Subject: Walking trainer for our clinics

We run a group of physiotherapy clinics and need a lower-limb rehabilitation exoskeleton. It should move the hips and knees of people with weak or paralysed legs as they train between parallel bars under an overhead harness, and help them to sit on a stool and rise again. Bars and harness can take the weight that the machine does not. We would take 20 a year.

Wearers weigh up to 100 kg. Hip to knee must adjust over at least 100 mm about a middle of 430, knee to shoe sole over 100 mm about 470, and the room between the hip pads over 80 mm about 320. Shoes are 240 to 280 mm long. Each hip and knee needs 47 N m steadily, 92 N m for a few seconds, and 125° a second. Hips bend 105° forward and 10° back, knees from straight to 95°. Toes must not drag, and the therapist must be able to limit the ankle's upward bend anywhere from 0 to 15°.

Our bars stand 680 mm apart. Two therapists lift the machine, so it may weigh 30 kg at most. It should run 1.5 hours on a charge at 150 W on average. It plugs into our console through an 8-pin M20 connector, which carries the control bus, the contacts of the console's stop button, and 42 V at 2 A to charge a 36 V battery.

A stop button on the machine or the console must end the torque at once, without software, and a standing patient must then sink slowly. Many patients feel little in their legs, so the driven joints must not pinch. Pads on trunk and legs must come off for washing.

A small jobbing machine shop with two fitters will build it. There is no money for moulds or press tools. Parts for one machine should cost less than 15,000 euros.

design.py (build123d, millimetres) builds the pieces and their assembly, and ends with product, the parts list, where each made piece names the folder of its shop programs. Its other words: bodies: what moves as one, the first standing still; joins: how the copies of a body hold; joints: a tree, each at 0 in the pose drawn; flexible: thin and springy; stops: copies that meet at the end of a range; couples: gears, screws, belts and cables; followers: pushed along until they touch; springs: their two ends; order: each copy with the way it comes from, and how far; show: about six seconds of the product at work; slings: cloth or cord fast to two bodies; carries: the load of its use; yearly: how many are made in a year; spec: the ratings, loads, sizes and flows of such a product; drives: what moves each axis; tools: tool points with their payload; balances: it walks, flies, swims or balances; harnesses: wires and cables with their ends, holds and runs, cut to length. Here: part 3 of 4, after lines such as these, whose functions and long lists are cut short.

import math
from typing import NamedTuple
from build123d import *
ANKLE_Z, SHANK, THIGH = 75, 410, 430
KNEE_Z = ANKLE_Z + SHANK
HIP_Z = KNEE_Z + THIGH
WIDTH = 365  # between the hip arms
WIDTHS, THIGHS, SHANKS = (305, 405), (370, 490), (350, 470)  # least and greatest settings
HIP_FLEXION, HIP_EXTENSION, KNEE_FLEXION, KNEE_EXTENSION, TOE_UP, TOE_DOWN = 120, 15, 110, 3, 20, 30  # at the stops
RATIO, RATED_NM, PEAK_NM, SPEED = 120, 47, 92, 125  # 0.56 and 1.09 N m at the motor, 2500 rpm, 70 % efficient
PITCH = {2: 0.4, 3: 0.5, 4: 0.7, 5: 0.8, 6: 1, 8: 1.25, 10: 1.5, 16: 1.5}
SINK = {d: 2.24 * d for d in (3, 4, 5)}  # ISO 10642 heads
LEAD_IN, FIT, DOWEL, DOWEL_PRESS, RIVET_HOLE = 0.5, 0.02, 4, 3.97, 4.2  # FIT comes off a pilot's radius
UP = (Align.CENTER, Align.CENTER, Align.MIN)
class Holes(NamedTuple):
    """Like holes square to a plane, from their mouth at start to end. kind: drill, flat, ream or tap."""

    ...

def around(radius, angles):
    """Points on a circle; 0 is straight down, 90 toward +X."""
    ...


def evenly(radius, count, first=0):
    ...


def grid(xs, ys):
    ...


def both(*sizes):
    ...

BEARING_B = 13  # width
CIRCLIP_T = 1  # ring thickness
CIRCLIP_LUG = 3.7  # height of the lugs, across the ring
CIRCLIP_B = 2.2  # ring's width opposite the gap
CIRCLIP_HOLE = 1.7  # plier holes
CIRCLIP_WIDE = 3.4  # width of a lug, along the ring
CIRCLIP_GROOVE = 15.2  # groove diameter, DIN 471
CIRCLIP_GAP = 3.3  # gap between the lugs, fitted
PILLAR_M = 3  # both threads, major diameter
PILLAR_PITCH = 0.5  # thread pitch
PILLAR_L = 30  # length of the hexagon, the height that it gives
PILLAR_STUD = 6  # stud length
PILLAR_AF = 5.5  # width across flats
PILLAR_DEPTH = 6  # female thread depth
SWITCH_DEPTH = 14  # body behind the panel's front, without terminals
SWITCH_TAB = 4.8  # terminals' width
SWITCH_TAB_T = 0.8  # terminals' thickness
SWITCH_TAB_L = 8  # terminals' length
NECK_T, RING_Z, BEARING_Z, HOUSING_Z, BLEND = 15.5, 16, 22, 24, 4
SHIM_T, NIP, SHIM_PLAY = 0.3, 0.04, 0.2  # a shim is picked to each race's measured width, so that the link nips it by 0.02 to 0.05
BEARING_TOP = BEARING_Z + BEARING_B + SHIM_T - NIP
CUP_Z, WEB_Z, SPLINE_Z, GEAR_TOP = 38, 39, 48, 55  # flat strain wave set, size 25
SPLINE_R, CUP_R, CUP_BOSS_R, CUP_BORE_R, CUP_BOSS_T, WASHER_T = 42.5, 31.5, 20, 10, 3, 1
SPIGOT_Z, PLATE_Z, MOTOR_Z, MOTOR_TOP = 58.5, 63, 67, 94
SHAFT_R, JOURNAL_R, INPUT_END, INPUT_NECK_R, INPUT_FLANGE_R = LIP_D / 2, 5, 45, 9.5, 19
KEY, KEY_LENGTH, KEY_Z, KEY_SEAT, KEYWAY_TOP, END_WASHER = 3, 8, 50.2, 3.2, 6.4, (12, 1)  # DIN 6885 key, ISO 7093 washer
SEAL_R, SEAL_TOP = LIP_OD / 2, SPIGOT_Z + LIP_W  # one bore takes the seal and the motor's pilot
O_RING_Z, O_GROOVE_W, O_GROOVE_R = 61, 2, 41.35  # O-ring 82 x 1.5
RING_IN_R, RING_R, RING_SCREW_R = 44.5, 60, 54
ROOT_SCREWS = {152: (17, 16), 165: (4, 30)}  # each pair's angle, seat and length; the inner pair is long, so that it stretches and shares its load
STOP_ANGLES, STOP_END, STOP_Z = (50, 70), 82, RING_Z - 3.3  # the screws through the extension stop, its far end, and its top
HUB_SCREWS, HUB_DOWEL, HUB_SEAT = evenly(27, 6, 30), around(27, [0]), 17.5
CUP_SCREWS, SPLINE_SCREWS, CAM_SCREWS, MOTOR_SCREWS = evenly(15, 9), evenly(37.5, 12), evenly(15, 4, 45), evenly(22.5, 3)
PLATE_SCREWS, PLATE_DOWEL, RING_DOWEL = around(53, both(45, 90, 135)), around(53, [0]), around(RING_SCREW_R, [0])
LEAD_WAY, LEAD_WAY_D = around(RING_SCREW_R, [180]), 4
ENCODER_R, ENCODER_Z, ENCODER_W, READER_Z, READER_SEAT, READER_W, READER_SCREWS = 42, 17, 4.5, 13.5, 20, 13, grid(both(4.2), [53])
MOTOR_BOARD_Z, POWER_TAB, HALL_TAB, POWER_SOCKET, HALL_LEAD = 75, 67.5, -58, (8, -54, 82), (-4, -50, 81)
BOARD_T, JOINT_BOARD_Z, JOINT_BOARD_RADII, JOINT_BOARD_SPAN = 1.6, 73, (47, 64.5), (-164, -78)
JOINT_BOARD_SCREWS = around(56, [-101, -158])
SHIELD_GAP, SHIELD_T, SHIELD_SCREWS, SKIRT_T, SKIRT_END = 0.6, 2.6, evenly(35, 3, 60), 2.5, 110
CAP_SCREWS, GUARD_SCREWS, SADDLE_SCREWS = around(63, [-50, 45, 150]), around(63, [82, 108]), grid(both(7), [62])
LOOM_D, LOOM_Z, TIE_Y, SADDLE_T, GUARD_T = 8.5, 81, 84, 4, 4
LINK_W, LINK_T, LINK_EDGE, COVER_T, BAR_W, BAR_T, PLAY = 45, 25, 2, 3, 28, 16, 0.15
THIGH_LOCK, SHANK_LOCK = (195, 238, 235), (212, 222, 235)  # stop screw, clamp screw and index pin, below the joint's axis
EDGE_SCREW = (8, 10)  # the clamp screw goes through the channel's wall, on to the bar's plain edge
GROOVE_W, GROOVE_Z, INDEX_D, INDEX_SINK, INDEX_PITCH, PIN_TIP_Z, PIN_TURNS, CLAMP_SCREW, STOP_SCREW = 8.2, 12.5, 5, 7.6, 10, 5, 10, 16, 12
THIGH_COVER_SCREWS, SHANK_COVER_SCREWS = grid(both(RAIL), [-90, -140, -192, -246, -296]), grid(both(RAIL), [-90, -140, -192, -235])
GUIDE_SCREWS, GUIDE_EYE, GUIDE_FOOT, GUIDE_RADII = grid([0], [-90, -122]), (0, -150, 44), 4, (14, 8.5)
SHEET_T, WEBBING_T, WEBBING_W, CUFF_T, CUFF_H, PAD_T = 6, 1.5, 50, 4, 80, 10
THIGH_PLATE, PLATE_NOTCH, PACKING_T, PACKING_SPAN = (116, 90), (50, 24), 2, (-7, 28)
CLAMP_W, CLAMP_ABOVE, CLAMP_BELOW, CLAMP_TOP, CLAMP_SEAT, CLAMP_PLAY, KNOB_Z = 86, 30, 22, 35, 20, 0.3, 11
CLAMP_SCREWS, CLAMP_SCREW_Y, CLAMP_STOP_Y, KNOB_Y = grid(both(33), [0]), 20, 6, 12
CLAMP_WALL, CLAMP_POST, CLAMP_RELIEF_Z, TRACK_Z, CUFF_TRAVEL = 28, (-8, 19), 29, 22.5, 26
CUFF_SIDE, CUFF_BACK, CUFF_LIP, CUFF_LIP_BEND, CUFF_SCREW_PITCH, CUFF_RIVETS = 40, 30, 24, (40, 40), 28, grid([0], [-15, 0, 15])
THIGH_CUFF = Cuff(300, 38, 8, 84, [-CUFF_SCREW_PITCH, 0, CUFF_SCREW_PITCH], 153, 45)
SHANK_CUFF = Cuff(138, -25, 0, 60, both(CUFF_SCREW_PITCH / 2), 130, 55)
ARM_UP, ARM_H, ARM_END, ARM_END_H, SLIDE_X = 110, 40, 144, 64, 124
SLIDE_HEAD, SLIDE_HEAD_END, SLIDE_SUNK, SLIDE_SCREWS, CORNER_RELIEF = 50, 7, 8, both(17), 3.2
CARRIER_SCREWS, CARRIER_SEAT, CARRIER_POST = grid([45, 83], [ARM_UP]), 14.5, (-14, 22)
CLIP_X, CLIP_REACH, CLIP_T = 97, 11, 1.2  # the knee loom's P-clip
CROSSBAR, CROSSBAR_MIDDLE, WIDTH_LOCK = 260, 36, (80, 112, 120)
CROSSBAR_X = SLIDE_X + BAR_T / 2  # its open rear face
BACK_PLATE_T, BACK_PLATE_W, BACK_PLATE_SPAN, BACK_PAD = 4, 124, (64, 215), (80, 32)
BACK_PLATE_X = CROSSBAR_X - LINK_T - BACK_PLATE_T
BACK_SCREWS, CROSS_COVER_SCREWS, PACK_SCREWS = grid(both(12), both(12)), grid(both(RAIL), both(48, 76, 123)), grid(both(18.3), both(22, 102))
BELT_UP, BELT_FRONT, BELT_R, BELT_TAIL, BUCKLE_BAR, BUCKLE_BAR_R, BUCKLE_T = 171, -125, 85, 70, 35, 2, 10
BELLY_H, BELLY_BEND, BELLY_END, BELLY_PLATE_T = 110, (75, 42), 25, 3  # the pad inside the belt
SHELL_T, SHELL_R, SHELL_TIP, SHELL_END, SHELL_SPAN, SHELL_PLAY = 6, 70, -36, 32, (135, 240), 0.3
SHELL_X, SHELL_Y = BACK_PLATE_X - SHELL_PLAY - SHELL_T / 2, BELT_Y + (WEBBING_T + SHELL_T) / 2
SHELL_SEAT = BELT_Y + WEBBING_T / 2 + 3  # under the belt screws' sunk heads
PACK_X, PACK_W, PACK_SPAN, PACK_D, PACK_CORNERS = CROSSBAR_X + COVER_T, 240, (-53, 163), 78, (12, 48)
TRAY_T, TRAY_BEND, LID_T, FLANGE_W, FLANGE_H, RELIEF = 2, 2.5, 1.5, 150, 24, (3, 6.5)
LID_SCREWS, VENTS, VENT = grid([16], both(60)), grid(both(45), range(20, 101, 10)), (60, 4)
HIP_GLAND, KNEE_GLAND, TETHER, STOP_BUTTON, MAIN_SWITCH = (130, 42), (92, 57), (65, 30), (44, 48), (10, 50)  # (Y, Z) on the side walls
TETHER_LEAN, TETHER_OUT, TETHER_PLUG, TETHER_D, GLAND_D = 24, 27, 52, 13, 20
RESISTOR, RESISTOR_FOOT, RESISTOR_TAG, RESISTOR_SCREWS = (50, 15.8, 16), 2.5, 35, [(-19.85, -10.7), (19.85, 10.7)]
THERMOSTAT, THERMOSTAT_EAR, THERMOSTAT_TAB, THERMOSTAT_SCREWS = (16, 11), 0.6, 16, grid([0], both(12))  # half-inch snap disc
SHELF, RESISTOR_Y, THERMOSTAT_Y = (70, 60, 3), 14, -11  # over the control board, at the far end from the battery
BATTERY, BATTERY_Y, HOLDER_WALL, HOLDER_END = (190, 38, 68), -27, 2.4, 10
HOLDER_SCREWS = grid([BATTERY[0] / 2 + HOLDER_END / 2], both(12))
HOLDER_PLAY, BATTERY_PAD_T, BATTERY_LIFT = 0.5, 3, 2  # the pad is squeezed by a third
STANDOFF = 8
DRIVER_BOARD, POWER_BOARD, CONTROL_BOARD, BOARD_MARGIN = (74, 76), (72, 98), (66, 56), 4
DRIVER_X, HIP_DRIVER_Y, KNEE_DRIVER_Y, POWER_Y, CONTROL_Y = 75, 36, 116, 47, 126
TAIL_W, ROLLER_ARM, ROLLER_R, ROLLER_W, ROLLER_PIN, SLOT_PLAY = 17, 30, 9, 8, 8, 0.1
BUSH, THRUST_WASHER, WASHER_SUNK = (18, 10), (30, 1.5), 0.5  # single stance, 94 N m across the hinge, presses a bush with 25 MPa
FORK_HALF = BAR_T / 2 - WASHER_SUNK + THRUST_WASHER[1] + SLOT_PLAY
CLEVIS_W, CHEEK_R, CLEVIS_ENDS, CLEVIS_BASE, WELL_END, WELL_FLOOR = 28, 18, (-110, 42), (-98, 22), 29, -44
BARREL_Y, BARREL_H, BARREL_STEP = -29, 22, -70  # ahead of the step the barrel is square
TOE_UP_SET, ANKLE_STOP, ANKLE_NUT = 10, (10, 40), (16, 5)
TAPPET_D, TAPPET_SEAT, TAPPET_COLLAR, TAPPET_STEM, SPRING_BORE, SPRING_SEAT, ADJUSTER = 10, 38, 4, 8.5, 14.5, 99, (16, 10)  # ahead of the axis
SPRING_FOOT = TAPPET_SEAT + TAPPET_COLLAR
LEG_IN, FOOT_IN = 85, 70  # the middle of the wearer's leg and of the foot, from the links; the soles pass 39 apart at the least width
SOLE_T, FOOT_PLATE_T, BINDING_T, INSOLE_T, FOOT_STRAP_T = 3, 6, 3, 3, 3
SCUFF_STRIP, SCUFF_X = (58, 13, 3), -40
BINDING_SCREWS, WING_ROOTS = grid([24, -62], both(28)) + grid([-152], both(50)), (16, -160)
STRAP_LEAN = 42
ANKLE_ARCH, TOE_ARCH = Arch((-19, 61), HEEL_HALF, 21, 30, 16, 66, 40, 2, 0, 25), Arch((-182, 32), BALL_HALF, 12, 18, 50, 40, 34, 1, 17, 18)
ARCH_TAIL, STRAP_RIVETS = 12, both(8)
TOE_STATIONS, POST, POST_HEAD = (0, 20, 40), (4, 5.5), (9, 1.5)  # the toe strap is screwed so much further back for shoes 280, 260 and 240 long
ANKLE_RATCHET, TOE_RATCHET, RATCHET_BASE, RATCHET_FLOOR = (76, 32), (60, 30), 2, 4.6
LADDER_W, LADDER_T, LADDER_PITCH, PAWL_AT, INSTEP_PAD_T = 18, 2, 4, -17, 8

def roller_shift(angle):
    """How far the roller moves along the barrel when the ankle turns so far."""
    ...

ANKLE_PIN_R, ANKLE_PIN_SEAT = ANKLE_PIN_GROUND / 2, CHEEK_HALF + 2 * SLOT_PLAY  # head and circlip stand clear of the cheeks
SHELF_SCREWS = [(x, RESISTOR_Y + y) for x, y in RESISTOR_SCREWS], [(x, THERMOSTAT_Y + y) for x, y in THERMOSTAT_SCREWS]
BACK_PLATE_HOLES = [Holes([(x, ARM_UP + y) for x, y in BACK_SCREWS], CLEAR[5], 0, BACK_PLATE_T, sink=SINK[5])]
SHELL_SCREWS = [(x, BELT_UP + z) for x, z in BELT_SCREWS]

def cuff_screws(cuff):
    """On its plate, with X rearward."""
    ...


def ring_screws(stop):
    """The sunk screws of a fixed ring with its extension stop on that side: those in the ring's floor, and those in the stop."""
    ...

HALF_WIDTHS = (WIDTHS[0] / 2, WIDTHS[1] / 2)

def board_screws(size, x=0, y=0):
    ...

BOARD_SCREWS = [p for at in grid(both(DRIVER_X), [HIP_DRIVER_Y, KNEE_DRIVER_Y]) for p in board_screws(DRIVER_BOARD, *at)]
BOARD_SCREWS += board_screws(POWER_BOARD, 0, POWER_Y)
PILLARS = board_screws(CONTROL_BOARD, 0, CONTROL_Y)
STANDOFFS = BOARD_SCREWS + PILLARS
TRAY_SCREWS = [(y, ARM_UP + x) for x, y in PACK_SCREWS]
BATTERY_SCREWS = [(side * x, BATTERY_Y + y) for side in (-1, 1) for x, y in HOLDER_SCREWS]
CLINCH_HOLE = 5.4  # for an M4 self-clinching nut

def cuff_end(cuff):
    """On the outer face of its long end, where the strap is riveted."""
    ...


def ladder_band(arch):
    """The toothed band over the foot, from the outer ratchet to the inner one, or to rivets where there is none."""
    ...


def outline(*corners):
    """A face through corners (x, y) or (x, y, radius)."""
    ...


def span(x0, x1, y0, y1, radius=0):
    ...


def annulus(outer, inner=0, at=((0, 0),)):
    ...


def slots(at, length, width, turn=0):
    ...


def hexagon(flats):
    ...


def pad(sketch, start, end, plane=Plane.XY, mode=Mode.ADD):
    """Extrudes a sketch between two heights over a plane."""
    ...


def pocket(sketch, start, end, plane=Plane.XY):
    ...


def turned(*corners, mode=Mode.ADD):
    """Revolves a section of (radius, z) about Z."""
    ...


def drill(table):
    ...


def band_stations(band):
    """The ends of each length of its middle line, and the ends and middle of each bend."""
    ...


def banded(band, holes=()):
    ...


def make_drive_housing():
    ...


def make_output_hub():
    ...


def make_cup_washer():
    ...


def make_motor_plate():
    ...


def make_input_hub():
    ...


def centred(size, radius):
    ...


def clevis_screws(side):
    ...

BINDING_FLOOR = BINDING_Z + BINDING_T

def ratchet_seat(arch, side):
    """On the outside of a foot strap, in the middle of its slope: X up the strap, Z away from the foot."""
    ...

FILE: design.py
def make_tether_plug():
    """Angled; the cable leaves along X."""
    with BuildPart() as plug:
        turned((0, 11), (9.9, 11), (9.9, 13.5), (7.9, 13.5), (7.9, 16), (10.5, 16), (10.5, TETHER_OUT + 11, 6), (0, TETHER_OUT + 11))
        with Locations(Location((0, 0, TETHER_OUT), (0, 90, 0))):
            Cone(9.5, TETHER_D / 2 + 1.2, TETHER_PLUG, align=UP)
    return plug.part


def make_cuff_knob():
    with BuildPart() as knob:
        turned((0, -22), (3, -22), (3, 0), (9, 0, 1), (9, 14, 2), (0, 14))
        pocket(annulus(1.2, at=evenly(9.4, 12)), 0, 14)
    return knob.part


def buckle_half(side):
    """Half of a side-release buckle's frame, with the round bar that the belt turns about."""
    half, bar = WEBBING_W / 2, BUCKLE_BAR_R + WEBBING_T - BUCKLE_T / 2  # the webbing lies flush with its back
    pad(span(0, side * (BUCKLE_BAR + 4), -half - 4, half + 4, 3), *both(BUCKLE_T / 2))
    pocket(span(side * (BUCKLE_BAR - 6), side * 2 * BUCKLE_BAR, -half - 0.5, half + 0.5), *both(BUCKLE_T / 2))
    pad(annulus(BUCKLE_BAR_R, at=[(side * BUCKLE_BAR, bar)]), -half - 1, half + 1, Plane.XZ)


def make_buckle_socket():
    with BuildPart() as socket:
        buckle_half(-1)
        pocket(span(-26, 0, -24, 24), -3.2, 3.2)
        pocket(annulus(10, at=grid([-15], both(31))), *both(BUCKLE_T / 2))  # bays where fingers reach the prongs
    return socket.part


def make_buckle_plug():
    with BuildPart() as plug:
        buckle_half(1)
        for side in (-1, 1):
            pad(outline((1, side * 19), (1, side * 23.8), (-8.5, side * 23.8), (-8.5, side * 28), (-24, side * 20), (-24, side * 16)), -3, 3)
    return plug.part


def ratchet_base(size):
    with BuildPart() as base:
        pad(slots([(0, 0)], size[0] - 12, size[1] - 4), 0, RATCHET_BASE)
        pad(span(-3, 3, -5, 5), RATCHET_BASE, RATCHET_FLOOR)  # holds the ladder up to the lever's pawl
        drill([Holes(grid(STRAP_RIVETS, [0]), RIVET_HOLE, 0, RATCHET_BASE)])
    return base.part


def ratchet_lever(size):
    with BuildPart() as lever:
        pad(centred(size, 13), RATCHET_BASE, 10)
        fillet(lever.edges().group_by(Axis.Z)[-1], 3)
        pocket(span(-13, size[0] / 2 - 11, -7, 7, 5), RATCHET_BASE, 10)
        pocket(centred((2 * size[0], LADDER_W + 0.4), 0), RATCHET_BASE, RATCHET_FLOOR + LADDER_T)
        pad(Pos(PAWL_AT, RATCHET_FLOOR + LADDER_T) * outline((0, 0), (0, -0.7), (LADDER_PITCH - 1, 0)), -5, 5, Plane.XZ)
    return lever.part


def ladder(arch):
    band = ladder_band(arch)
    first, _, last = band_stations(band)
    with BuildPart() as strap:
        add(banded(band))
        for end, way in ((first[0], 1), (last[-1], -1))[:arch.ratchets]:
            tooth = outline((0, -LADDER_T / 2), (0, -0.3), (way * (LADDER_PITCH - 1), -LADDER_T / 2))
            for along in range(2 * LADDER_PITCH, round(arch.run + arch.spare) - LADDER_PITCH, LADDER_PITCH):
                pocket(end * Pos(way * along, 0) * tooth, -LADDER_W / 3, LADDER_W / 3)
        if arch.ratchets == 1:
            drill([Holes(grid(STRAP_RIVETS, [0]), RIVET_HOLE, 0, LADDER_T, plane=ratchet_seat(arch, -1))])
    return strap.part


# ================================================================ standard parts
KEYS = {2: 1.5, 3: 2.5, 4: 3, 5: 4, 6: 5, 8: 6}
SMALL_KEYS = {3: 2, 4: 2.5, 5: 3, 6: 4, 8: 5}


def shank(d, length):
    tip = min(0.12 * d, 0.6)
    return (0, -length), (d / 2 - tip, -length), (d / 2, tip - length)


def cap_screw(d, length):
    head = {2: 3.8, 3: 5.5, 4: 7, 5: 8.5, 6: 10, 8: 13}[d] / 2
    with BuildPart() as screw:
        turned(*shank(d, length), (d / 2, 0), (head, 0), (head, 0.9 * d), (0.9 * head, d), (0, d))
        pocket(hexagon(KEYS[d]), 0.45 * d, d)
    return screw.part


def button_screw(d, length):
    head, high = {3: 5.7, 4: 7.6, 5: 9.5, 6: 10.5, 8: 14}[d] / 2, 0.55 * d
    with BuildPart() as screw:
        turned(*shank(d, length), (d / 2, 0), (head, 0), (head, 0.15 * high), (0.8 * head, 0.65 * high), (0.45 * head, high), (0, high))
        pocket(hexagon(SMALL_KEYS[d]), 0.4 * high, high)
    return screw.part


def sunk_screw(d, length):
    with BuildPart() as screw:
        turned(*shank(d, length), (d / 2, (d - SINK[d]) / 2), (SINK[d] / 2, 0), (0, 0))
        pocket(hexagon(SMALL_KEYS[d]), -0.44 * d, 0)
    return screw.part


def set_screw(d, length):
    with BuildPart() as screw:
        turned(*shank(d, length), (d / 2, 0), (0, 0))
        pocket(hexagon(d / 2), -0.4 * d, 0)
    return screw.part


def rivet(grip):
    with BuildPart() as pin:
        turned((0, 2.4), (2.2, 1.8), (3.5, 0), (2, 0), (2, -grip), (3.5, -grip), (2.2, -grip - 1.8), (0, -grip - 2.4))
    return pin.part


def dowel(d, length):
    with BuildPart() as pin:
        Cylinder(d / 2, length, align=UP)
        chamfer(pin.edges().filter_by(GeomType.CIRCLE), 0.4)
    return pin.part


def make_clinch_nut():
    with BuildPart() as nut:
        turned((2, -0.9), (CLINCH_HOLE / 2, -0.9), (CLINCH_HOLE / 2, 0), (3.95, 0), (3.95, 2), (2, 2))
    return nut.part


def make_circlip_ring():
    inner = CIRCLIP_GROOVE / 2  # it sits on the groove's floor
    across = CIRCLIP_GAP / 2 + CIRCLIP_WIDE / 2  # from the middle to a plier hole
    with BuildPart() as ring:
        with BuildSketch() as flat:
            with Locations((0, 0.2 * CIRCLIP_B)):
                Circle(inner + 0.8 * CIRCLIP_B)  # off centre: the ring thins towards its lugs
            with Locations((-across, -0.6 * inner), (across, -0.6 * inner)):
                Rectangle(CIRCLIP_WIDE, inner + CIRCLIP_LUG, align=(Align.CENTER, Align.MAX))
            Circle(inner + CIRCLIP_LUG, mode=Mode.INTERSECT)
            Circle(inner, mode=Mode.SUBTRACT)
            Rectangle(CIRCLIP_GAP, inner + 2 * CIRCLIP_LUG, align=(Align.CENTER, Align.MAX), mode=Mode.SUBTRACT)
            fillet(flat.vertices(), 0.15 * CIRCLIP_B)
            down = math.sqrt((inner + CIRCLIP_LUG - CIRCLIP_HOLE) ** 2 - across**2)
            with Locations((-across, -down), (across, -down)):
                Circle(CIRCLIP_HOLE / 2, mode=Mode.SUBTRACT)  # for the pliers
        extrude(amount=CIRCLIP_T)
    return ring.part


def make_pillar_standoff():
    up, down = (Align.CENTER, Align.CENTER, Align.MIN), (Align.CENTER, Align.CENTER, Align.MAX)
    with BuildPart() as standoff:
        Cylinder(0.59 * PILLAR_AF, PILLAR_L, align=up)
        chamfer(standoff.edges().filter_by(GeomType.CIRCLE), 0.08 * PILLAR_AF)  # turned ends, which cut the hexagon's corners
        with BuildSketch():
            RegularPolygon(PILLAR_AF / 2, 6, major_radius=False, rotation=30)
        extrude(amount=PILLAR_L, mode=Mode.INTERSECT)
        with Locations((0, 0, PILLAR_L)):
            Cylinder(PILLAR_M / 2, PILLAR_DEPTH, align=down, mode=Mode.SUBTRACT)  # female thread, at its major diameter
        Cylinder(PILLAR_M / 2 - 0.65 * PILLAR_PITCH, 1.5 * PILLAR_PITCH, align=down)  # undercut
        with Locations((0, 0, -1.5 * PILLAR_PITCH)):
            Cylinder(PILLAR_M / 2, PILLAR_STUD - 1.5 * PILLAR_PITCH, align=down)  # stud
        chamfer(standoff.edges().group_by(Axis.Z)[0], 0.6 * PILLAR_PITCH)
    return standoff.part


def post_head():
    return (POST_HEAD[0] / 2, 0), (POST_HEAD[0] / 2, POST_HEAD[1], 1), (0, POST_HEAD[1])


def make_strap_post():
    with BuildPart() as post:
        turned((0, 0), (1.5, 0), (1.5, -POST[1]), (POST[0] / 2, -POST[1]), (POST[0] / 2, 0), *post_head())
    return post.part


def make_strap_screw():
    with BuildPart() as screw:
        turned(*shank(3, 5), (1.5, 0), *post_head())
        pocket(hexagon(SMALL_KEYS[3]), 0.2, POST_HEAD[1])
    return screw.part


# ================================================================ assembly: places, bodies and order
PLACES, BODIES, JOINS = {}, {"pelvis": []}, []
JOINTS, STOPS, COUPLES, DRIVES, FOLLOWERS, SPRINGS = [], [], [], [], [], []
OUT, IN, ABOVE, BELOW = (0, 0, 1), (0, 0, -1), (0, 1, 0), (0, -1, 0)
OVER = Rot(0, 180, 0)
SIDES = {"left": -1, "right": 1}


def numbers(vector):
    return [round(v, 4) + 0 for v in vector]


class Bench:
    """Notes each copy's place, body and step as a group is put together. Places and ways are in the group's frame."""

    def __init__(self, name, frame, body, steps=None):
        self.name, self.frame, self.body, self.steps, self.copy = name, frame, body, [] if steps is None else steps, {}

    def view(self, frame, body=None):
        """The same group, worked on in another frame."""
        return Bench(self.name, frame, body or self.body, self.steps)

    def point(self, *point):
        return numbers((self.frame * Pos(*point)).position)

    def way(self, *way):
        return numbers((self.frame * Pos(*way)).position - self.frame.position)

    def note(self, piece, places=Location(), body=None):
        names = []
        for place in places if isinstance(places, list) else [places]:
            PLACES.setdefault(piece, []).append(self.frame * place)
            names.append(f"{piece}-{len(PLACES[piece])}")
        BODIES.setdefault(body or self.body, []).extend(names)
        self.copy[piece] = names[0]
        return names

    def step(self, names, way, travel):
        """way: where they come from, or the word for what is threaded in place."""
        self.steps.append({"put": names, "in_place": way} if isinstance(way, str) else {"put": names, "from": self.way(*way), "travel": travel} if way else {"put": names})

    def put(self, piece, places=Location(), way=None, travel=40, body=None, **joins):
        names = self.note(piece, places, body)
        self.step(names, way, travel)
        JOINS.extend([name, self.copy.get(other, other), kind] for kind, other in joins.items() for name in names)
        return names[0]

    def fasten(self, piece, at, z, way, travel=40, body=None, **joins):
        """Screws and the like, which bear on the face at z and come from that way."""
        return self.put(piece, [Pos(x, y, z) * (OVER if way == IN else Location()) for x, y in at], way, travel, body, **joins)

    def take(self, group, way=None, travel=60):
        self.steps.append({"group": group.name, "steps": group.steps})
        self.step(["@" + group.name], way, travel)
        self.copy = group.copy | self.copy


def leg_frame(side, z):
    return Plane((0, side * WIDTH / 2, z), x_dir=(-side, 0, 0), z_dir=(0, side, 0)).location


def rearward(side):
    """Turns a flat piece of a leg over so that its X points to the rear."""
    return OVER if side > 0 else Location()


def seated(leg):
    return {f"{leg} hip": 90, f"{leg} knee": 90}

def build_drive(name, side, z, fixed, moving, travel):
    """One hip or knee. fixed and moving: (body, link); travel: (the way of flexion about y, extension, flexion)."""
    frame, rotor = leg_frame(side, z), name + " rotor"
    sense, extension, flexion = travel
    output = Bench(name + " output", frame, moving[0])
    output.put("Output hub")
    output.put("Inner race shim", Pos(0, 0, BEARING_TOP - SHIM_T), IN, 25)
    output.step(output.note("Bearing inner ring", Pos(0, 0, BEARING_Z)) + output.note("Bearing outer ring", Pos(0, 0, BEARING_Z), fixed[0]), IN, 25)
    arm = Bench(name + " moving link", frame, moving[0])
    arm.put(moving[1])
    arm.put("Encoder ring", way=OUT, glue=moving[1])
    cam = Bench(name + " cam", frame, rotor)
    cam.put("Wave generator")
    cam.put("Input hub", way=OUT)
    cam.fasten("Cap screw M3x6", CAM_SCREWS, GEAR_TOP, OUT)
    motor = Bench(name + " motor", frame, fixed[0])
    motor.put("Motor plate")
    motor.put("Shaft seal", Pos(0, 0, SEAL_TOP) * OVER, IN, press="Motor plate")
    motor.step(motor.note("Motor stator") + motor.note("Motor windings") + motor.note("Motor rotor", body=rotor), OUT, 40)
    motor.fasten("Sunk screw M5x16", MOTOR_SCREWS, SPIGOT_Z, IN)
    motor.put("O-ring", Pos(0, 0, O_RING_Z), IN)
    motor.put("Shaft key", way=(1, 0, 0), travel=15, body=rotor)
    motor.take(cam, IN, 30)
    motor.fasten("End washer", [(0, 0)], INPUT_END, IN, 15, rotor)
    motor.fasten("Button screw M4x10", [(0, 0)], INPUT_END - END_WASHER[1], IN, 15, rotor)

    drive = Bench(name + " drive", frame, fixed[0])
    drive.put("Drive housing")
    drive.put("Outer race shim", Pos(0, 0, BEARING_TOP - SHIM_T), IN, 25)
    drive.take(output, IN, 30)
    drive.put("Dowel", Pos(*RING_DOWEL[0], HOUSING_Z - 3.5), IN, press="Drive housing")
    drive.put(fixed[1], way=IN)
    stop = -sense * side
    in_floor, in_stop = ring_screws(stop)
    drive.fasten("Sunk screw M4x16", in_floor, RING_Z, IN)
    drive.fasten("Sunk screw M4x20", in_stop, STOP_Z, IN)
    for angle, (seat, length) in ROOT_SCREWS.items():  # tightened to 3.5 N m
        drive.fasten(f"Cap screw M4x{length}", around(RING_SCREW_R, both(angle)), seat, IN)
    drive.put("Dowel", Pos(*HUB_DOWEL[0], BEARING_Z - 5), IN, body=moving[0], press="Output hub")
    drive.take(arm, IN, 30)
    drive.fasten("Cap screw M6x12", HUB_SCREWS, HUB_SEAT, IN, body=moving[0])
    drive.put("Circular spline", way=OUT)
    drive.fasten("Cap screw M3x16", SPLINE_SCREWS, GEAR_TOP, OUT)
    drive.put("Flexspline", way=OUT, body=moving[0])
    drive.put("Cup washer", Pos(0, 0, CUP_Z + CUP_BOSS_T), OUT, body=moving[0])
    drive.fasten("Cap screw M5x12", CUP_SCREWS, CUP_Z + CUP_BOSS_T + WASHER_T, OUT, body=moving[0])
    drive.put("Dowel", Pos(*PLATE_DOWEL[0], PLATE_Z - 6.5), OUT, press="Drive housing")
    drive.take(motor, OUT, 40)
    drive.fasten("Cap screw M4x12", PLATE_SCREWS, MOTOR_Z, OUT)
    drive.put("Encoder reader", way=IN)
    drive.fasten("Cap screw M2x10", READER_SCREWS, READER_Z, IN)
    drive.put("Joint shield" if stop > 0 else "Mirrored joint shield", way=IN, body=moving[0])
    drive.fasten("Sunk screw M3x6", SHIELD_SCREWS, -SHIELD_T, IN, body=moving[0])
    drive.put("Cable saddle", way=OUT)
    drive.fasten("Cap screw M3x8", SADDLE_SCREWS, MOTOR_Z + SADDLE_T, OUT)
    drive.fasten("Board spacer", JOINT_BOARD_SCREWS, MOTOR_Z, OUT)
    drive.put("Joint board", Pos(0, 0, JOINT_BOARD_Z), OUT)
    drive.fasten("Cap screw M3x12", JOINT_BOARD_SCREWS, JOINT_BOARD_Z + BOARD_T, OUT)

    copy, axis = drive.copy, {"type": "hinge", "on": fixed[0], "axis": [0, sense, 0]}
    JOINTS.append({"name": name, "moves": moving[0], "at": drive.point(0, 0, BEARING_Z + BEARING_B / 2), "range": [-extension, flexion], **axis})
    JOINTS.append({"name": rotor, "moves": rotor, "at": drive.point(0, 0, MOTOR_BOARD_Z), **axis})
    COUPLES.append({"follows": rotor, "drive": name, "ratio": -RATIO, "between": [copy["Wave generator"], copy["Flexspline"]], "unit": True})
    DRIVES.append({"joint": name, "by": [copy["Motor stator"], copy["Motor rotor"]], "rated": RATED_NM, "peak": PEAK_NM, "speed": SPEED, "brake": False})
    STOPS.extend({"joint": name, "at": at, "between": [copy[moving[1]], copy[fixed[1]]]} for at in (-extension, flexion))
    return drive


def fit_lock(bench, name, bodies, copies, lock, edge, setting, limits, first=()):
    """The stop screw, clamp screw and index pin of a bar that slides out along the frame's -Y. The stop screw stays tight, and keeps the bar in.
    The clamp screw, in the wall on that side of X, presses the bar to the other wall with 4 kN, or 170 MPa under its flat point."""
    stop_at, clamp_at, pin_at = lock
    stop = bench.fasten("Stop screw", [(0, -stop_at)], LINK_T, OUT, body=bodies[0])
    bench.put("Index pin", Pos(0, -pin_at), OUT, body=name + " pin")
    wall = bench.view(bench.frame * Pos(edge * BAR_W / 2, -clamp_at, BAR_T / 2) * Rot(0, 90 * edge, 0))
    clamp = wall.fasten("Edge screw", [(0, 0)], EDGE_SCREW[1] - 2 * FIT, OUT, 20, name + " clamp")  # tightened on to the bar
    JOINTS.append({"name": name + " clamp", "type": "screw", "on": bodies[0], "moves": name + " clamp", "at": wall.point(0, 0, EDGE_SCREW[1] / 2),
                   "axis": wall.way(*OUT), "pitch": PITCH[8], "range": [0, 180]})  # half a turn frees the bar; turned on, it comes out
    JOINTS.append({"name": name + " pin", "type": "screw", "on": bodies[0], "moves": name + " pin", "at": bench.point(0, -pin_at, LINK_T),
                   "axis": bench.way(*OUT), "pitch": PITCH[8], "range": [0, 360 * PIN_TURNS], "comes_out": True})
    JOINTS.append({"name": name, "type": "slide", "on": bodies[0], "moves": bodies[1], "at": bench.point(0, -pin_at, BAR_T / 2), "axis": bench.way(*BELOW),
                   "range": [limit - setting for limit in limits], "after": {**dict(first), name + " clamp": 180, name + " pin": 360 * PIN_TURNS},
                   "holds_by": [clamp, copies[1]]})  # the screw takes out the play, and the index pin bears the load
    STOPS.append({"joint": name, "at": limits[0] - setting, "between": list(copies)})
    STOPS.append({"joint": name, "at": limits[1] - setting, "between": [stop, copies[1]]})


def fit_cuff(bench, limb, side, size, body):
    """limb: Thigh or Shank."""
    on_plate = Bench(body + " cuff", bench.frame * Pos(0, -size.at, -COVER_T - PACKING_T - SHEET_T), body)
    on_plate.put(f"{limb} cuff plate", Pos(0, 0, SHEET_T / 2) * rearward(side))
    behind = 1 if limb == "Thigh" else -1
    shell = Pos(side * size.ahead, size.above) * Rot(0, 0, 90 + 90 * side * behind) * Rot(-90, 0, 0)
    on_plate.put(f"{limb} cuff", shell, IN)
    on_plate.fasten("Sunk screw M4x10", [(-side * x, y) for x, y in cuff_screws(size)], -CUFF_T, IN, 20)
    strap = on_plate.put(f"{limb} strap", shell, "threaded")
    on_plate.view(on_plate.frame * shell * cuff_end(size).location).fasten("Rivet 4x5.5", CUFF_RIVETS, WEBBING_T, OUT, 15, stake=strap)
    on_plate.put(f"{limb} pad", shell, ABOVE, 110, glue=f"{limb} cuff")
    clamp = bench.view(bench.frame * Pos(0, -size.at), body)
    clamp.put("Cuff clamp", way=OUT)
    clamp.put("Cuff packing", Pos(0, 0, -COVER_T - PACKING_T), IN, 20)
    clamp.take(on_plate, IN, 20)
    clamp.fasten("Cap screw M5x30", CLAMP_SCREWS, CLAMP_SEAT, OUT)
    clamp.fasten("Cap screw M4x12", [(0, CLAMP_STOP_Y)], CLAMP_TOP, OUT, 20)
    clamp.fasten("Clamp screw" if limb == "Shank" else "Black clamp screw", [(0, CLAMP_SCREW_Y)], TRACK_Z + CLAMP_SCREW, OUT, 20)
    if limb == "Thigh":
        clamp.put("Cuff knob", Pos(side * (LINK_W / 2 + 22), KNOB_Y, KNOB_Z) * Rot(0, 90 * side, 0), (side, 0, 0))


def fit_binding(foot, name, side):
    binding = Bench(name + " binding", foot.frame, foot.body)
    binding.put("Binding")
    across, up = Vector(0, side, 0), Vector(0, 0, 1).rotate(Axis.Y, -STRAP_LEAN)
    arches = [(part, arch, foot.frame * Plane((arch.anchor[0], 0, arch.anchor[1]), x_dir=across, z_dir=across.cross(up)).location)
              for part, arch in (("Ankle", ANKLE_ARCH), ("Toe", TOE_ARCH))]
    pair = grid(STRAP_RIVETS, [0])
    for part, arch, place in arches:
        for count, (end, turn) in enumerate((("outer", Location()), ("inner", OVER))):
            strap = Bench(f"{name} {end} {part.lower()} strap", place * turn, foot.body)
            strap.put(f"{part} strap")
            if count < arch.ratchets:
                seat = strap.view(strap.frame * ratchet_seat(arch, 1).location)
                seat.step(seat.note(f"{part} ratchet base") + seat.note(f"{part} ratchet lever"), OUT, 20)
                seat.fasten("Rivet 4x5", pair, RATCHET_BASE, OUT, 20, stake=f"{part} ratchet base")
                binding.copy[part, count] = seat.copy[f"{part} ratchet lever"]
            wall = binding.view(strap.frame * Rot(0, 90, 0))
            wall.take(strap, OUT, 30)
            if arch is TOE_ARCH:
                wall.fasten("Strap post", pair, arch.half - BINDING_T, IN, 20)
                wall.fasten("Strap screw", pair, arch.half + FOOT_STRAP_T, OUT, 20)
            else:
                wall.fasten("Rivet 4x6", pair, arch.half + FOOT_STRAP_T, OUT, 20, stake=f"{part} strap")
    foot.take(binding, (0, -side, 0))
    foot.fasten("Sunk screw M3x8", BINDING_SCREWS, BINDING_FLOOR, OUT, 15)
    foot.put("Insole", way="threaded", rests="Binding")  # it is flexed in between the straps
    for part, arch, place in arches:
        over = foot.view(place)
        band = over.put(f"{part} ladder", way="threaded")
        JOINS.extend([band, binding.copy[part, count], "snap"] for count in range(arch.ratchets))  # a pawl in the teeth, which the lever lifts
        if arch.ratchets == 1:
            over.view(place * ratchet_seat(arch, -1).location).fasten("Rivet 4x5", pair, LADDER_T, OUT, 20, stake=band)
        over.put(f"{part} pad", way=OUT if side > 0 else IN, travel=50, glue=band)


def build_strut(name, side):
    """The strut with its ankle and foot."""
    body, sole = name + " strut", Pos(0, side * (WIDTH / 2 - FOOT_IN))
    strut = Bench(body, leg_frame(side, ANKLE_Z) * Pos(0, 0, BAR_T / 2), body)
    strut.put("Lower strut", Pos(0, 0, -BAR_T / 2))
    roller = strut.put("Ankle roller", Pos(0, -ROLLER_ARM), BELOW, 25)
    strut.put("Roller pin", Pos(0, -ROLLER_ARM, -BAR_T / 2), OUT, 25, press="Lower strut")
    for way in (IN, OUT):
        strut.fasten("Thrust washer", [(0, 0)], way[2] * (BAR_T / 2 - WASHER_SUNK), way, 15)
    base = Bench(name + " foot", strut.frame, name + " foot")
    clevis = base.put("Ankle clevis", rearward(side))
    for way in (IN, OUT):
        base.fasten("Ankle bush", [(0, 0)], way[2] * FORK_HALF, way, 15, press=clevis)
    base.put("Scuff strip", Pos(-side * SCUFF_X, BARREL_Y, CLEVIS_W / 2), OUT, 15, glue=clevis)
    foot_plate_copy = base.view(sole).put(f"{name.title()} foot plate", way=IN)
    base.view(sole).fasten("Sunk screw M5x16", clevis_screws(side), SOLE_T, IN)
    strut.take(base, BELOW, 70)
    strut.put("Ankle pin", way=OUT, travel=50, press="Lower strut")
    strut.put("Ankle clip", Pos(0, 0, -ANKLE_PIN_SEAT - CIRCLIP_T), IN, 15)

    ahead, behind = (strut.view(strut.frame * Pos(0, BARREL_Y) * Rot(0, 90 * way, 0), base.body) for way in (side, -side))
    ankle, slide, stop, nut = (f"{name} {word}" for word in ("ankle", "tappet", "ankle stop", "ankle nut"))
    tappet = ahead.put("Ankle tappet", way=OUT, travel=-CLEVIS_ENDS[0], body=slide)
    spring = ahead.put("Toe-lift spring", Pos(0, 0, SPRING_FOOT), OUT, -CLEVIS_ENDS[0])
    adjuster = ahead.put("Spring adjuster", Pos(0, 0, SPRING_SEAT + ADJUSTER[1]), OUT, 20)
    tip, pitch = ROLLER_R + roller_shift(TOE_UP_SET), PITCH[ANKLE_STOP[0]]
    screw = behind.put("Ankle stop screw", Pos(0, 0, tip + ANKLE_STOP[1]), OUT, body=stop)
    behind.put("Ankle stop nut", Pos(0, 0, CLEVIS_ENDS[1]), OUT, 20, body=nut)
    turns = numbers(360 * (ROLLER_R + roller_shift(angle) - tip) / pitch for angle in (0, TOE_UP))
    thread = {"type": "screw", "at": behind.point(0, 0, CLEVIS_ENDS[1]), "axis": behind.way(*OUT), "pitch": pitch}
    JOINTS.append({"name": ankle, "type": "hinge", "on": body, "moves": base.body, "at": strut.point(0, 0, 0), "axis": [0, 1, 0], "range": [-TOE_DOWN, TOE_UP],
                   "holds_by": [tappet, roller], "after": {**seated(name), stop: turns[1]}})  # it is sprung, and moves in any pose as far as its stop is set
    JOINTS.append({"name": stop, "on": base.body, "moves": stop, "range": turns, "after": {nut: -turns[0]}, **thread})
    JOINTS.append({"name": nut, "on": stop, "moves": nut, "range": [0, -turns[0]], **thread})
    JOINTS.append({"name": slide, "type": "slide", "on": base.body, "moves": slide, "at": ahead.point(0, 0, TAPPET_SEAT), "axis": ahead.way(*OUT),
                   "range": [0, roller_shift(TOE_DOWN)]})
    FOLLOWERS.append({"joint": slide, "between": [tappet, roller], "toward": -1})
    SPRINGS.append({"copy": spring, "from": [slide, ahead.point(0, 0, SPRING_FOOT)], "to": [base.body, ahead.point(0, 0, SPRING_SEAT)]})
    STOPS.extend({"joint": joint, "at": at, "between": pair} for joint, at, pair in (
        (slide, 0, [tappet, clevis]), (slide, roller_shift(TOE_DOWN), [tappet, adjuster]), (ankle, -TOE_DOWN, [roller, tappet]), (ankle, TOE_UP, [roller, screw])))

    foot = strut.view(sole, base.body)
    fit_binding(foot, name, side)
    foot.put("Sole", Pos(0, 0, SOLE_T / 2) * Rot(90 - 90 * side, 0, 0), IN, glue=foot_plate_copy)
    return strut


def build_leg(name, side):
    hip = build_drive(f"{name} hip", side, HIP_Z, (f"{name} hip arm", f"{name.title()} hip arm"), (f"{name} thigh", "Thigh outer link"), (1, HIP_EXTENSION, HIP_FLEXION))
    inner = "Thigh inner link" if name == "left" else "Right thigh inner link"
    knee = build_drive(f"{name} knee", side, KNEE_Z, (f"{name} lower thigh", inner), (f"{name} shank", "Shank outer link"), (-1, KNEE_EXTENSION, KNEE_FLEXION))
    strut = build_strut(name, side)
    for drive, lower, limb, bar, screws, lock, setting, limits, cuff in (
            (knee, strut, "Shank", "Lower strut", SHANK_COVER_SCREWS, SHANK_LOCK, SHANK, SHANKS, SHANK_CUFF),
            (hip, knee, "Thigh", inner, THIGH_COVER_SCREWS, THIGH_LOCK, THIGH, THIGHS, THIGH_CUFF)):
        body = f"{name} {limb.lower()}"
        drive.put(f"{limb} cover", way=IN, body=body)
        drive.fasten("Sunk screw M3x10", screws, -COVER_T, IN, body=body)
        fit_cuff(drive, limb, side, cuff, body)
        drive.take(lower, BELOW, 220)
        fit_lock(drive, body + " length", (body, lower.body), (drive.copy[f"{limb} outer link"], lower.copy[bar]), lock, side, setting, limits, seated(name))
    hip.put("Loom guide", way=OUT, body=f"{name} thigh")
    hip.fasten("Button screw M4x10", GUIDE_SCREWS, LINK_T + GUIDE_FOOT, OUT, body=f"{name} thigh")
    for drive, piece, turn in ((hip, "Hip fender", side), (knee, "Knee guard", -side)):
        behind = hip.view(drive.frame, drive.body)
        behind.put(piece, Pos(0, 0, PLATE_Z - GUARD_T / 2) * rearward(turn), (-turn, 0, 0))
        behind.fasten("Cap screw M3x8", [(-turn * x, y) for x, y in GUARD_SCREWS], PLATE_Z - GUARD_T, IN, 20)
    hip.put("Loom clip", Pos(-side * CLIP_X, ARM_UP, BAR_T) * Rot(0, 0, 90 + 90 * side), OUT)
    hip.fasten("Button screw M4x10", [(-side * CLIP_X, ARM_UP)], BAR_T + 2 * CLIP_T, OUT)
    hip.put("Pad carrier", Pos(0, 0, -SHEET_T / 2) * rearward(side), IN)
    hip.fasten("Button screw M5x20", [(-side * x, y) for x, y in CARRIER_SCREWS], CARRIER_SEAT, OUT)
    hip.put("Hip pad", Pos(0, 0, -SHEET_T - PAD_T / 2) * rearward(side), IN, glue="Pad carrier")
    return hip, knee


def on_wall(side, at, out=0):
    """On the outside of the pack's side wall, Z outward and X upward."""
    return Plane((side * (PACK_W / 2 + out), *at), x_dir=(0, 1, 0), z_dir=(side, 0, 0)).location


def across_pelvis(side, y=0):
    """On the crossbar's open face: Z forward, -Y out to that side."""
    return Plane((CROSSBAR_X, side * y, HIP_Z + ARM_UP), x_dir=(0, 0, -side), z_dir=(-1, 0, 0)).location


def behind_hip(x):
    return Plane((x, 0, HIP_Z), x_dir=(0, 1, 0), z_dir=(1, 0, 0)).location


# The pelvic frame comes first, then the pack, the legs, the looms, and last the caps, lid and padding.
# Black and zinc screws are of class 10.9 or better. Screws into metal get medium thread locker, which on the motor's also seals the grease in.
# Clamp screws and index pins get a reusable locking patch in its place, which is not drawn
# The body's pads hang on self-adhesive hook tape, and come off for washing; their joins say glue
# Straps and belt close on hook tape, which is not drawn
robot = Bench("robot", across_pelvis(-1), "pelvis")
robot.put("Crossbar")
robot.put("Crossbar cover", way=IN)
robot.fasten("Sunk screw M3x10", CROSS_COVER_SCREWS, -COVER_T, IN)
for leg, side in SIDES.items():
    slide = robot.view(across_pelvis(side, WIDTH / 2), f"{leg} hip arm").put("Pelvic slide", way=BELOW, travel=110)
    fit_lock(robot.view(across_pelvis(side)), f"{leg} width", ("pelvis", f"{leg} hip arm"), ("Crossbar-1", slide), WIDTH_LOCK, -side, WIDTH / 2, HALF_WIDTHS)
back = robot.view(behind_hip(BACK_PLATE_X))
back.put("Back plate", way=IN)
back.fasten("Sunk screw M5x12", BACK_PLATE_HOLES[0].at, 0, IN)

tray = Bench("tray", behind_hip(PACK_X), "pelvis")
tray.put("Pack tray")
tray.put("Standoff", [Pos(x, y) for x, y in STANDOFFS], IN, press="Pack tray")
for y, inward in zip(PACK_SPAN, (1, -1)):
    tray.put("Clinch nut", [Pos(x, y + inward * TRAY_T, z) * Rot(-90 * inward, 0, 0) for z, x in LID_SCREWS], (0, inward, 0), 10, press="Pack tray")
pack = robot.view(tray.frame)
pack.take(tray, OUT)
pack.fasten("Button screw M4x12", TRAY_SCREWS, TRAY_T, OUT)
DRIVERS, GLANDS, DRIVE_BENCHES = {}, {}, {}
for leg, side in SIDES.items():
    for joint, y in (("knee", KNEE_DRIVER_Y), ("hip", HIP_DRIVER_Y)):
        DRIVERS[leg, joint] = pack.put("Driver board", Pos(side * DRIVER_X, y, STANDOFF) * Rot(0, 0, 90 + 90 * side), OUT, 90)
pack.put("Power board", Pos(0, POWER_Y, STANDOFF), OUT, 90)
pack.put("Control board", Pos(0, CONTROL_Y, STANDOFF), OUT, 90)
pack.fasten("Cap screw M3x6", BOARD_SCREWS, STANDOFF + BOARD_T, OUT)
pack.fasten("Pillar", PILLARS, STANDOFF + BOARD_T, OUT)
for leg, side in SIDES.items():
    for joint, at in (("hip", HIP_GLAND), ("knee", KNEE_GLAND)):
        GLANDS[leg, joint] = pack.put("Cable gland", on_wall(side, at), (side, 0, 0))
        pack.put("Gland nut", on_wall(side, at, -TRAY_T) * OVER, (-side, 0, 0), 12)
pack.step(pack.note("Stop button body", on_wall(1, STOP_BUTTON)) + pack.note("Stop button head", on_wall(1, STOP_BUTTON)), (1, 0, 0), 40)
pack.put("Stop button nut", on_wall(1, STOP_BUTTON, -TRAY_T) * OVER, (-1, 0, 0), 30)
pack.step(pack.note("Switch body", on_wall(1, MAIN_SWITCH)) + pack.note("Switch rocker", on_wall(1, MAIN_SWITCH)), (1, 0, 0), 40)
JOINS.append(["Switch body-1", "Pack tray-1", "snap"])
pack.put("Tether socket", on_wall(-1, TETHER), (-1, 0, 0))
pack.put("Socket nut", on_wall(-1, TETHER, -TRAY_T) * OVER, (1, 0, 0), 14)
tether = robot.view(pack.frame * on_wall(-1, TETHER) * Rot(0, 0, 180 + TETHER_LEAN))
tether.step(tether.note("Tether plug ring") + tether.note("Tether plug"), OUT, 30)

for leg, side in SIDES.items():
    DRIVE_BENCHES[leg, "hip"], DRIVE_BENCHES[leg, "knee"] = build_leg(leg, side)
    corner = robot.view(leg_frame(side, HIP_Z), f"{leg} hip arm")
    corner.take(DRIVE_BENCHES[leg, "hip"], OUT, 100)
    corner.fasten("Cap screw M8x20", [(-side * SLIDE_X, ARM_UP + y) for y in SLIDE_SCREWS], BAR_T, OUT)
for drive in DRIVE_BENCHES.values():
    cap = Bench(drive.name + " cap", drive.frame, drive.body)
    cap.put("Drive cap")
    cap.fasten("Insert M3", CAP_SCREWS, MOTOR_Z, IN, press="Drive cap")
    robot.view(drive.frame).take(cap, OUT)
    robot.view(drive.frame, drive.body).fasten("Cap screw M3x8", CAP_SCREWS, PLATE_Z, IN, 80)

shelf = Bench("brake", pack.frame * Pos(0, CONTROL_Y, STANDOFF + BOARD_T + PILLAR_L + SHELF[2]), "pelvis")
shelf.put("Resistor shelf", Pos(0, 0, -SHELF[2]))
for piece, y, screws, foot in zip(("Brake resistor", "Thermostat"), (RESISTOR_Y, THERMOSTAT_Y), SHELF_SCREWS, (RESISTOR_FOOT, THERMOSTAT_EAR)):
    shelf.put(piece, Pos(0, y), OUT)  # on thermal paste
    shelf.fasten("Cap screw M3x6", screws, foot, OUT)
pack.take(shelf, OUT)
SHELF_IN = pack.view(shelf.frame).fasten("Cap screw M3x8", board_screws(CONTROL_BOARD), 0, OUT)

battery = Bench("battery", pack.frame * Pos(0, BATTERY_Y, TRAY_T), "pelvis")
battery.put("Battery", Pos(0, 0, BATTERY_LIFT))
for leg, side in SIDES.items():
    holder = Bench(f"{leg} battery holder", battery.frame * Rot(0, 0, 90 - 90 * side), "pelvis")
    holder.put("Battery holder")
    holder.fasten("Insert M3", HOLDER_SCREWS, 0, IN, press="Battery holder")
    battery.take(holder, (side, 0, 0), 30)
pack.put("Battery pad", Pos(0, BATTERY_Y, TRAY_T), OUT, 90, glue="Pack tray")
pack.take(battery, OUT, 90)
pack.fasten("Cap screw M3x6", BATTERY_SCREWS, 0, IN)
pack.put("Pack lid", Rot(0, -90, 0), OUT, 90)
for y, outward in zip(PACK_SPAN, (-1, 1)):
    pack.put("Lid screw", [Pos(x, y + outward * LID_T, z) * Rot(-90 * outward, 0, 0) for z, x in LID_SCREWS], (0, outward, 0), 20)

belt = Bench("waist belt", Pos(0, 0, HIP_Z + BELT_UP), "left hip arm")
buckle = Plane((BELT_FRONT + (WEBBING_T - BUCKLE_T) / 2, 0, 0), x_dir=(0, 1, 0), z_dir=(-1, 0, 0)).location
belt.step(belt.note("Buckle socket", buckle) + belt.note("Buckle plug", buckle), None, 0)
for leg, side in SIDES.items():
    belt.put("Waist strap", Rot(90 + 90 * side, 0, 0), "threaded", body=f"{leg} hip arm")
belt.put("Belly plate", way=OUT, travel=BELLY_H, glue="Waist strap-1")  # it hangs on the left strap, and opens with it
belt.put("Belly pad", way=(1, 0, 0), glue="Belly plate")
robot.view(belt.frame).take(belt, OUT, 110)
for leg, side in SIDES.items():
    waist, shell = robot.view(Pos(0, 0, HIP_Z), f"{leg} hip arm"), "Lumbar shell" if leg == "left" else "Right lumbar shell"
    waist.put(shell, way=OUT, travel=110)
    waist.put("Belt screw", [Pos(x, side * SHELL_SEAT, z) * Rot(-90 * side, 0, 0) for x, z in SHELL_SCREWS], (0, side, 0), 15)
    waist.put("Lumbar pad", Pos(0, 0, BELT_UP) * Rot(90 + 90 * side, 0, 0), OUT, 120, glue=shell)
    waist.view(behind_hip(SHELL_X - SHELL_T / 2 - PAD_T)).put("Back pad", Pos(side * (SHELL_END + BACK_PAD[0] / 2), 220), IN, glue=waist.copy[shell])
back.put("Back pad", [Pos(0, y, -PAD_T) for y in (82, 117)], IN, glue="Back plate")


# Rails    36 V battery, 7 Ah, 19.2 A and 37.6 A peak -> 30 A fuse -> drive switch (power board) -> a 10 A fuse and a feed for each driver.
#          From 45 V down to 43.3 V a chopper puts the brake resistor on that rail: 415 W, against 290 W from four joints braking at their rating.
#          If it stays on, the controller sees that and opens the drive switch; so does the resistor's thermostat at 80 C; and it has a slow 4 A fuse.
#          36 V, 1 A fuse -> main switch -> 5 V, 0.5 A for the control board, and the two stop loops.
#          Each driver makes 12 V for its gates, 5 V for its joint's sensors, and 3.3 V.
#          42 V, 2 A from the console's charger -> tether -> diode and 3 A fuse -> battery.
# Motors   4.8 A, 9.4 A peak: each has a driver board, and three cores of 0.75 mm2 in its joint's loom. There are no friction brakes.
# Sensors  Hall sensors, thermistor and output encoder -> their leads -> joint board -> loom -> filters on the driver -> CAN -> control board.
# Stop     Two loops run through the pack's button, the tether and the console's button. Either one ends the torque at once, without software:
#          A opens the drive switch; B is the drivers' PERMIT, which gates their bridges. The control board reads both, and the switched rail.
#          Without PERMIT or supply a relay shorts each motor, so that a knee under 56 N m sinks into the harness at about 5 degrees a second.
# Screens  In a loom the sensors' cores have a screen of their own inside the overall one. Both go to GND at the driver.
MOTOR_AMPS = 4.8
PHASES = [("U", "brown"), ("V", "black"), ("W", "grey")]
SENSOR_SUPPLY = [("+5V", "red"), ("GND", "blue")]
HALLS = [("HALL_A", "yellow"), ("HALL_B", "green"), ("HALL_C", "white"), ("NTC", "violet")]
READOUT = [("ENC_CLK", "orange"), ("ENC_DATA", "pink")]
BUS = [("CANH", "yellow"), ("CANL", "green")]
HOST = [("GND", "black"), ("HOST_H", "yellow"), ("HOST_L", "green")]
LOOPS = [("LOOP_A", "white"), ("ARMED_A", "brown"), ("LOOP_B", "grey"), ("ARMED_B", "pink")]
TETHER_CORES = [("CHARGE", "red"), *HOST, *LOOPS]
SCREEN = [("GND", "clear")]
LOOMS_IN = "Cap screw M8x20-4"  # the legs are on, and the caps and lid are still off
# Free lengths in the pack: phases, sensors, feed, bus
TAILS = {("left", "knee"): (70, 85, 70, 50), ("left", "hip"): (150, 100, 60, 80), ("right", "knee"): (85, 60, 130, 80), ("right", "hip"): (90, 140, 65, 150)}
HARNESSES = []


def socket(board, ref, **more):
    return {"board": board, "ref": ref, **more}


def end(bench, on, by, at, out, **more):
    return {"on": on, "by": by, "at": bench.point(*at), "out": bench.way(*out), **more}


def wires(start, finish, nets, size, amps, first=(1, 1)):
    """Pin for pin, from those first pins on."""
    return [[net, f"{start}.{first[0] + k}", f"{finish}.{first[1] + k}", f"{size} {colour}", amps] for k, (net, colour) in enumerate(nets)]


def lead(name, after, start, finish, way, nets, size, amps, cover=None):
    via = ["a", *way, "b"]
    HARNESSES.append({"name": name, "after": after, "ends": {"a": start, "b": finish}, "runs": [{"via": via, "cover": cover} if cover else via],
                      "wires": wires("a", "b", nets, size, amps)})


def wire_joint(leg, joint, outlet):
    """outlet: which of the power and control boards' four sockets serves it."""
    side, drive, driver, name = SIDES[leg], DRIVE_BENCHES[leg, joint], DRIVERS[leg, joint], f"{leg.title()} {joint}"
    board, stator, hip, tails = drive.copy["Joint board"], drive.copy["Motor stator"], DRIVE_BENCHES[leg, "hip"], TAILS[leg, joint]
    power_tab, hall_tab = (drive.view(drive.frame * Rot(0, 0, angle)) for angle in (POWER_TAB, HALL_TAB))

    def in_cap(radius, angle, z):
        return drive.point(*around(radius, [angle])[0], z)

    def by_hip(rear, up, out):
        return hip.point(-side * rear, up, out)

    lead(name + " Hall lead", drive.copy["Cap screw M3x12"], end(hall_tab, stator, "lead", HALL_LEAD, (-1, 0, 0), pitch=1, row=hall_tab.way(*ABOVE)), socket(board, "J2"),
         [33, in_cap(55, -76, 89)], SENSOR_SUPPLY + HALLS, "AWG28 PTFE", 0.02)
    lead(name + " encoder lead", drive.copy["Cap screw M3x12"], end(drive, drive.copy["Encoder reader"], "lead", (*LEAD_WAY[0], READER_SEAT), OUT, pitch=0.7),
         socket(board, "J3", fitted_in_place=True), [100, in_cap(RING_SCREW_R, 180, MOTOR_Z), in_cap(53, -165, 74), in_cap(52, -152, 88)],
         SENSOR_SUPPLY + READOUT, "AWG30 PTFE", 0.03, "sleeve")

    y, z = HIP_GLAND if joint == "hip" else KNEE_GLAND
    holds = {"gland": {"by": GLANDS[leg, joint], "at": pack.point(side * (PACK_W / 2 + 3), y, z), "along": pack.way(side, 0, 0)},
             "saddle": {"tie": drive.copy["Cable saddle"], "at": drive.point(0, TIE_Y, LOOM_Z), "along": drive.way(*BELOW)}}
    if joint == "hip":
        outside = [330, by_hip(165, 125, 40), by_hip(95, 150, 78), by_hip(25, 150, LOOM_Z)]
    else:  # a bight for the width, then a loop behind the hip for full flexion at the longest thigh
        holds["clip"] = {"by": hip.copy["Loom clip"], "at": by_hip(CLIP_X + CLIP_REACH, ARM_UP, BAR_T + CLIP_T + LOOM_D / 2), "along": hip.way(*BELOW)}
        outside = [310, by_hip(200, 125, 5), by_hip(160, 195, 22), "clip",
                   680, by_hip(150, -10, 28), by_hip(160, -110, 36), by_hip(100, -120, 42), by_hip(30, -100, 42), hip.point(*GUIDE_EYE), drive.point(0, 150, LOOM_Z)]
    sensors = SENSOR_SUPPLY + HALLS + READOUT
    cores = [(net, colour, MOTOR_AMPS) for net, colour in PHASES] + [(net, colour + " 0.14 mm2", 0.05) for net, colour in sensors + 2 * SCREEN]
    HARNESSES.append({
        "name": name + " loom", "after": LOOMS_IN,
        "ends": {"phases": socket(driver, "J2"), "sensors": socket(driver, "J3"),
                 "pack": {"by": "strip", "at": pack.point(side * (PACK_W / 2 - 14), y, z), "along": pack.way(side, 0, 0)},
                 "cap": {"by": "strip", "at": drive.point(0, TIE_Y - 12, LOOM_Z), "along": drive.way(*BELOW), "body": drive.body},
                 "motor": end(power_tab, stator, "JST VH 3", POWER_SOCKET, (1, 0, 0), row=power_tab.way(*ABOVE)), "joint": socket(board, "J1")},
        "holds": holds,
        "runs": [["phases", tails[0], "pack"], ["sensors", tails[1], "pack"], ["pack", 17, "gland", *outside, "saddle", 12, "cap"],
                 ["cap", 110, in_cap(54, 155, 78), in_cap(56, 120, 80), "motor"], ["cap", 85, in_cap(56, -160, 84), in_cap(55, -130, 91), "joint"]],
        "cables": [{"kind": "3x0.75+(4x2x0.14) screened robot cable, the pairs in an inner screen", "d": LOOM_D, "from": "pack", "to": "cap",
                    "cores": [[net, str(k), str(k), colour, amps] for k, (net, colour, amps) in enumerate(cores, 1)]}],
        "wires": wires("phases", "pack", PHASES, "0.75 mm2", MOTOR_AMPS) + wires("sensors", "pack", sensors + SCREEN, "0.14 mm2", 0.05, (1, 4))
        + wires("phases", "pack", SCREEN, "0.5 mm2", 0.05, (4, len(cores)))
        + wires("cap", "motor", PHASES, "0.75 mm2", MOTOR_AMPS) + wires("cap", "joint", sensors, "0.14 mm2", 0.05, (4, 1))})

    label, past_shelf = {"keyed": "by its length and a printed sleeve"}, [pack.point(side * 42, 100, 28)] if joint == "hip" else []
    lead(name + " feed", LOOMS_IN, socket("Power board-1", f"J{outlet + 1}", **label), socket(driver, "J1", **label), [tails[2]],
         [(f"{leg}_{joint}".upper() + ">+36V", "red"), ("GND", "black"), ("ARMED_B>PERMIT", "white")], "AWG18 silicone", MOTOR_AMPS)
    lead(name + " bus", LOOMS_IN, socket("Control board-1", f"J{outlet + 1}", **label), socket(driver, "J4", **label), [tails[3], *past_shelf],
         BUS + [(f"RUN{outlet}>RUN", "white"), ("GND", "black")], "AWG28", 0.05, "twisted")


for outlet, (leg, joint) in enumerate(DRIVERS, 1):
    wire_joint(leg, joint, outlet)
lead("Controller link", LOOMS_IN, socket("Power board-1", "J8"), socket("Control board-1", "J1"), [45],
     [("+5V", "red"), *HOST, ("LEVEL", "blue"), ("RAIL", "orange"), ("STOP_A", "white"), ("STOP_B", "grey"), ("BRAKE_OK", "violet"), ("ENABLE", "brown")],
     "AWG28", 0.2, "twisted")
lead("Battery lead", "Battery-1", end(battery, "Battery-1", "lead", (30, BATTERY[1] / 2, 56), ABOVE, pitch=4, row=battery.way(1, 0, 0)), socket("Power board-1", "J1"), [78],
     [("GND", "black"), ("BAT", "red")], "AWG12 silicone", len(DRIVERS) * MOTOR_AMPS)

HARNESSES.append({
    "name": "Brake lead", "after": SHELF_IN,
    "ends": {"board": socket("Power board-1", "J9"),
             **{leg: end(shelf, "Brake resistor-1", "solder", (side * (RESISTOR_TAG - 2), RESISTOR_Y - 2, RESISTOR[2] / 2), BELOW) for leg, side in SIDES.items()}},
    "holds": {"fork": {"at": shelf.point(-8, -62, 12), "along": shelf.way(*ABOVE)}},
    "runs": [["board", 68, "fork"], ["fork", 86, shelf.point(-32, -24, 16), "left"], ["fork", 96, shelf.point(30, -24, 16), "right"]],
    "wires": [["BRAKE", "board.1", "left.1", "AWG18 silicone red", 3], ["DUMP", "board.2", "right.1", "AWG18 silicone blue", 3]]})
HARNESSES.append({
    "name": "Thermostat lead", "after": SHELF_IN,
    "ends": {"board": socket("Power board-1", "J10"),
             **{leg: end(shelf, "Thermostat-1", "solder", (side * (THERMOSTAT_TAB - 2), THERMOSTAT_Y - SWITCH_TAB / 2, THERMOSTAT[1] + SWITCH_TAB_T / 2), BELOW)
                for leg, side in SIDES.items()}},
    "holds": {"fork": {"at": shelf.point(-14, -44, -10), "along": shelf.way(*OUT)}},
    "runs": [["board", 23, "fork"], ["fork", 48, "left"], ["fork", 58, "right"]],
    "wires": [["ARMED_A", "board.1", "left.1", "AWG24 silicone brown", 0.05], ["COOL", "board.2", "right.1", "AWG24 silicone white", 0.05]]})
inlet, button, rocker = (pack.view(pack.frame * on_wall(side, at)) for side, at in ((-1, TETHER), (1, STOP_BUTTON), (1, MAIN_SWITCH)))
lead("Tether inlet", LOOMS_IN, end(inlet, "Tether socket-1", "solder", (0, 0, -10), IN, pins={str(k): inlet.point(*p, -10) for k, p in enumerate(evenly(5, len(TETHER_CORES)), 1)}),
     socket("Power board-1", "J7"), [95, pack.point(-60, 66, 38)], TETHER_CORES, "AWG24", 2, "twisted")
HARNESSES.append({
    "name": "Switch and stop", "after": LOOMS_IN,
    "ends": {"board": socket("Power board-1", "J6"),
             "switch": end(rocker, "Switch body-1", "spade 4.8", (0, 0, -SWITCH_DEPTH - SWITCH_TAB_L), IN, pitch=7, row=rocker.way(*ABOVE)),
             "stop": end(button, "Stop button body-1", "solder", (0, 0, -26), IN, pitch=4, row=button.way(*ABOVE))},
    "holds": {"fork": {"at": pack.point(45, 50, 44), "along": pack.way(1, -1, 0)}},
    "runs": [["board", 52, "fork"], ["fork", 55, "stop"], ["fork", 70, "switch"]],
    "wires": wires("board", "switch", [("KEY_IN", "red"), ("KEY", "orange")], "AWG22", 0.1)
    + wires("board", "stop", [("KEY", "orange"), ("LOOP_A", "white"), ("KEY", "yellow"), ("LOOP_B", "grey")], "AWG22", 0.1, (3, 1))})
# The tether goes on to the console, which is a cabinet of its own.
HARNESSES.append({
    "name": "Tether",
    "ends": {"plug": end(tether, "Tether socket-1", "M23 8", (TETHER_PLUG, 0, TETHER_OUT), (1, 0, 0), drawn="Tether plug-1"),
             "console": {"by": "open", "at": [380, -147, 690], "out": [-1, 0, 0.1]}},
    "runs": [["plug", 335, [265, -147, 775], "console"]],
    "cables": [{"kind": "8x0.75 screened cable, four twisted pairs", "d": TETHER_D, "from": "plug", "to": "console",
                "cores": [[net, str(k), str(k), colour, 2] for k, (net, colour) in enumerate(TETHER_CORES, 1)]}]})


def copies(piece, shape):
    return [place * shape for place in PLACES[piece]]


if __name__ == "__main__":
    assembly = Compound(children=[
        *copies("Drive housing", make_drive_housing()),  # Drive housing
        *copies("Output hub", make_output_hub()),  # Output hub
        *copies("Cup washer", make_cup_washer()),  # Cup washer
        *copies("Motor plate", make_motor_plate()),  # Motor plate
        *copies("Input hub", make_input_hub()),  # Input hub
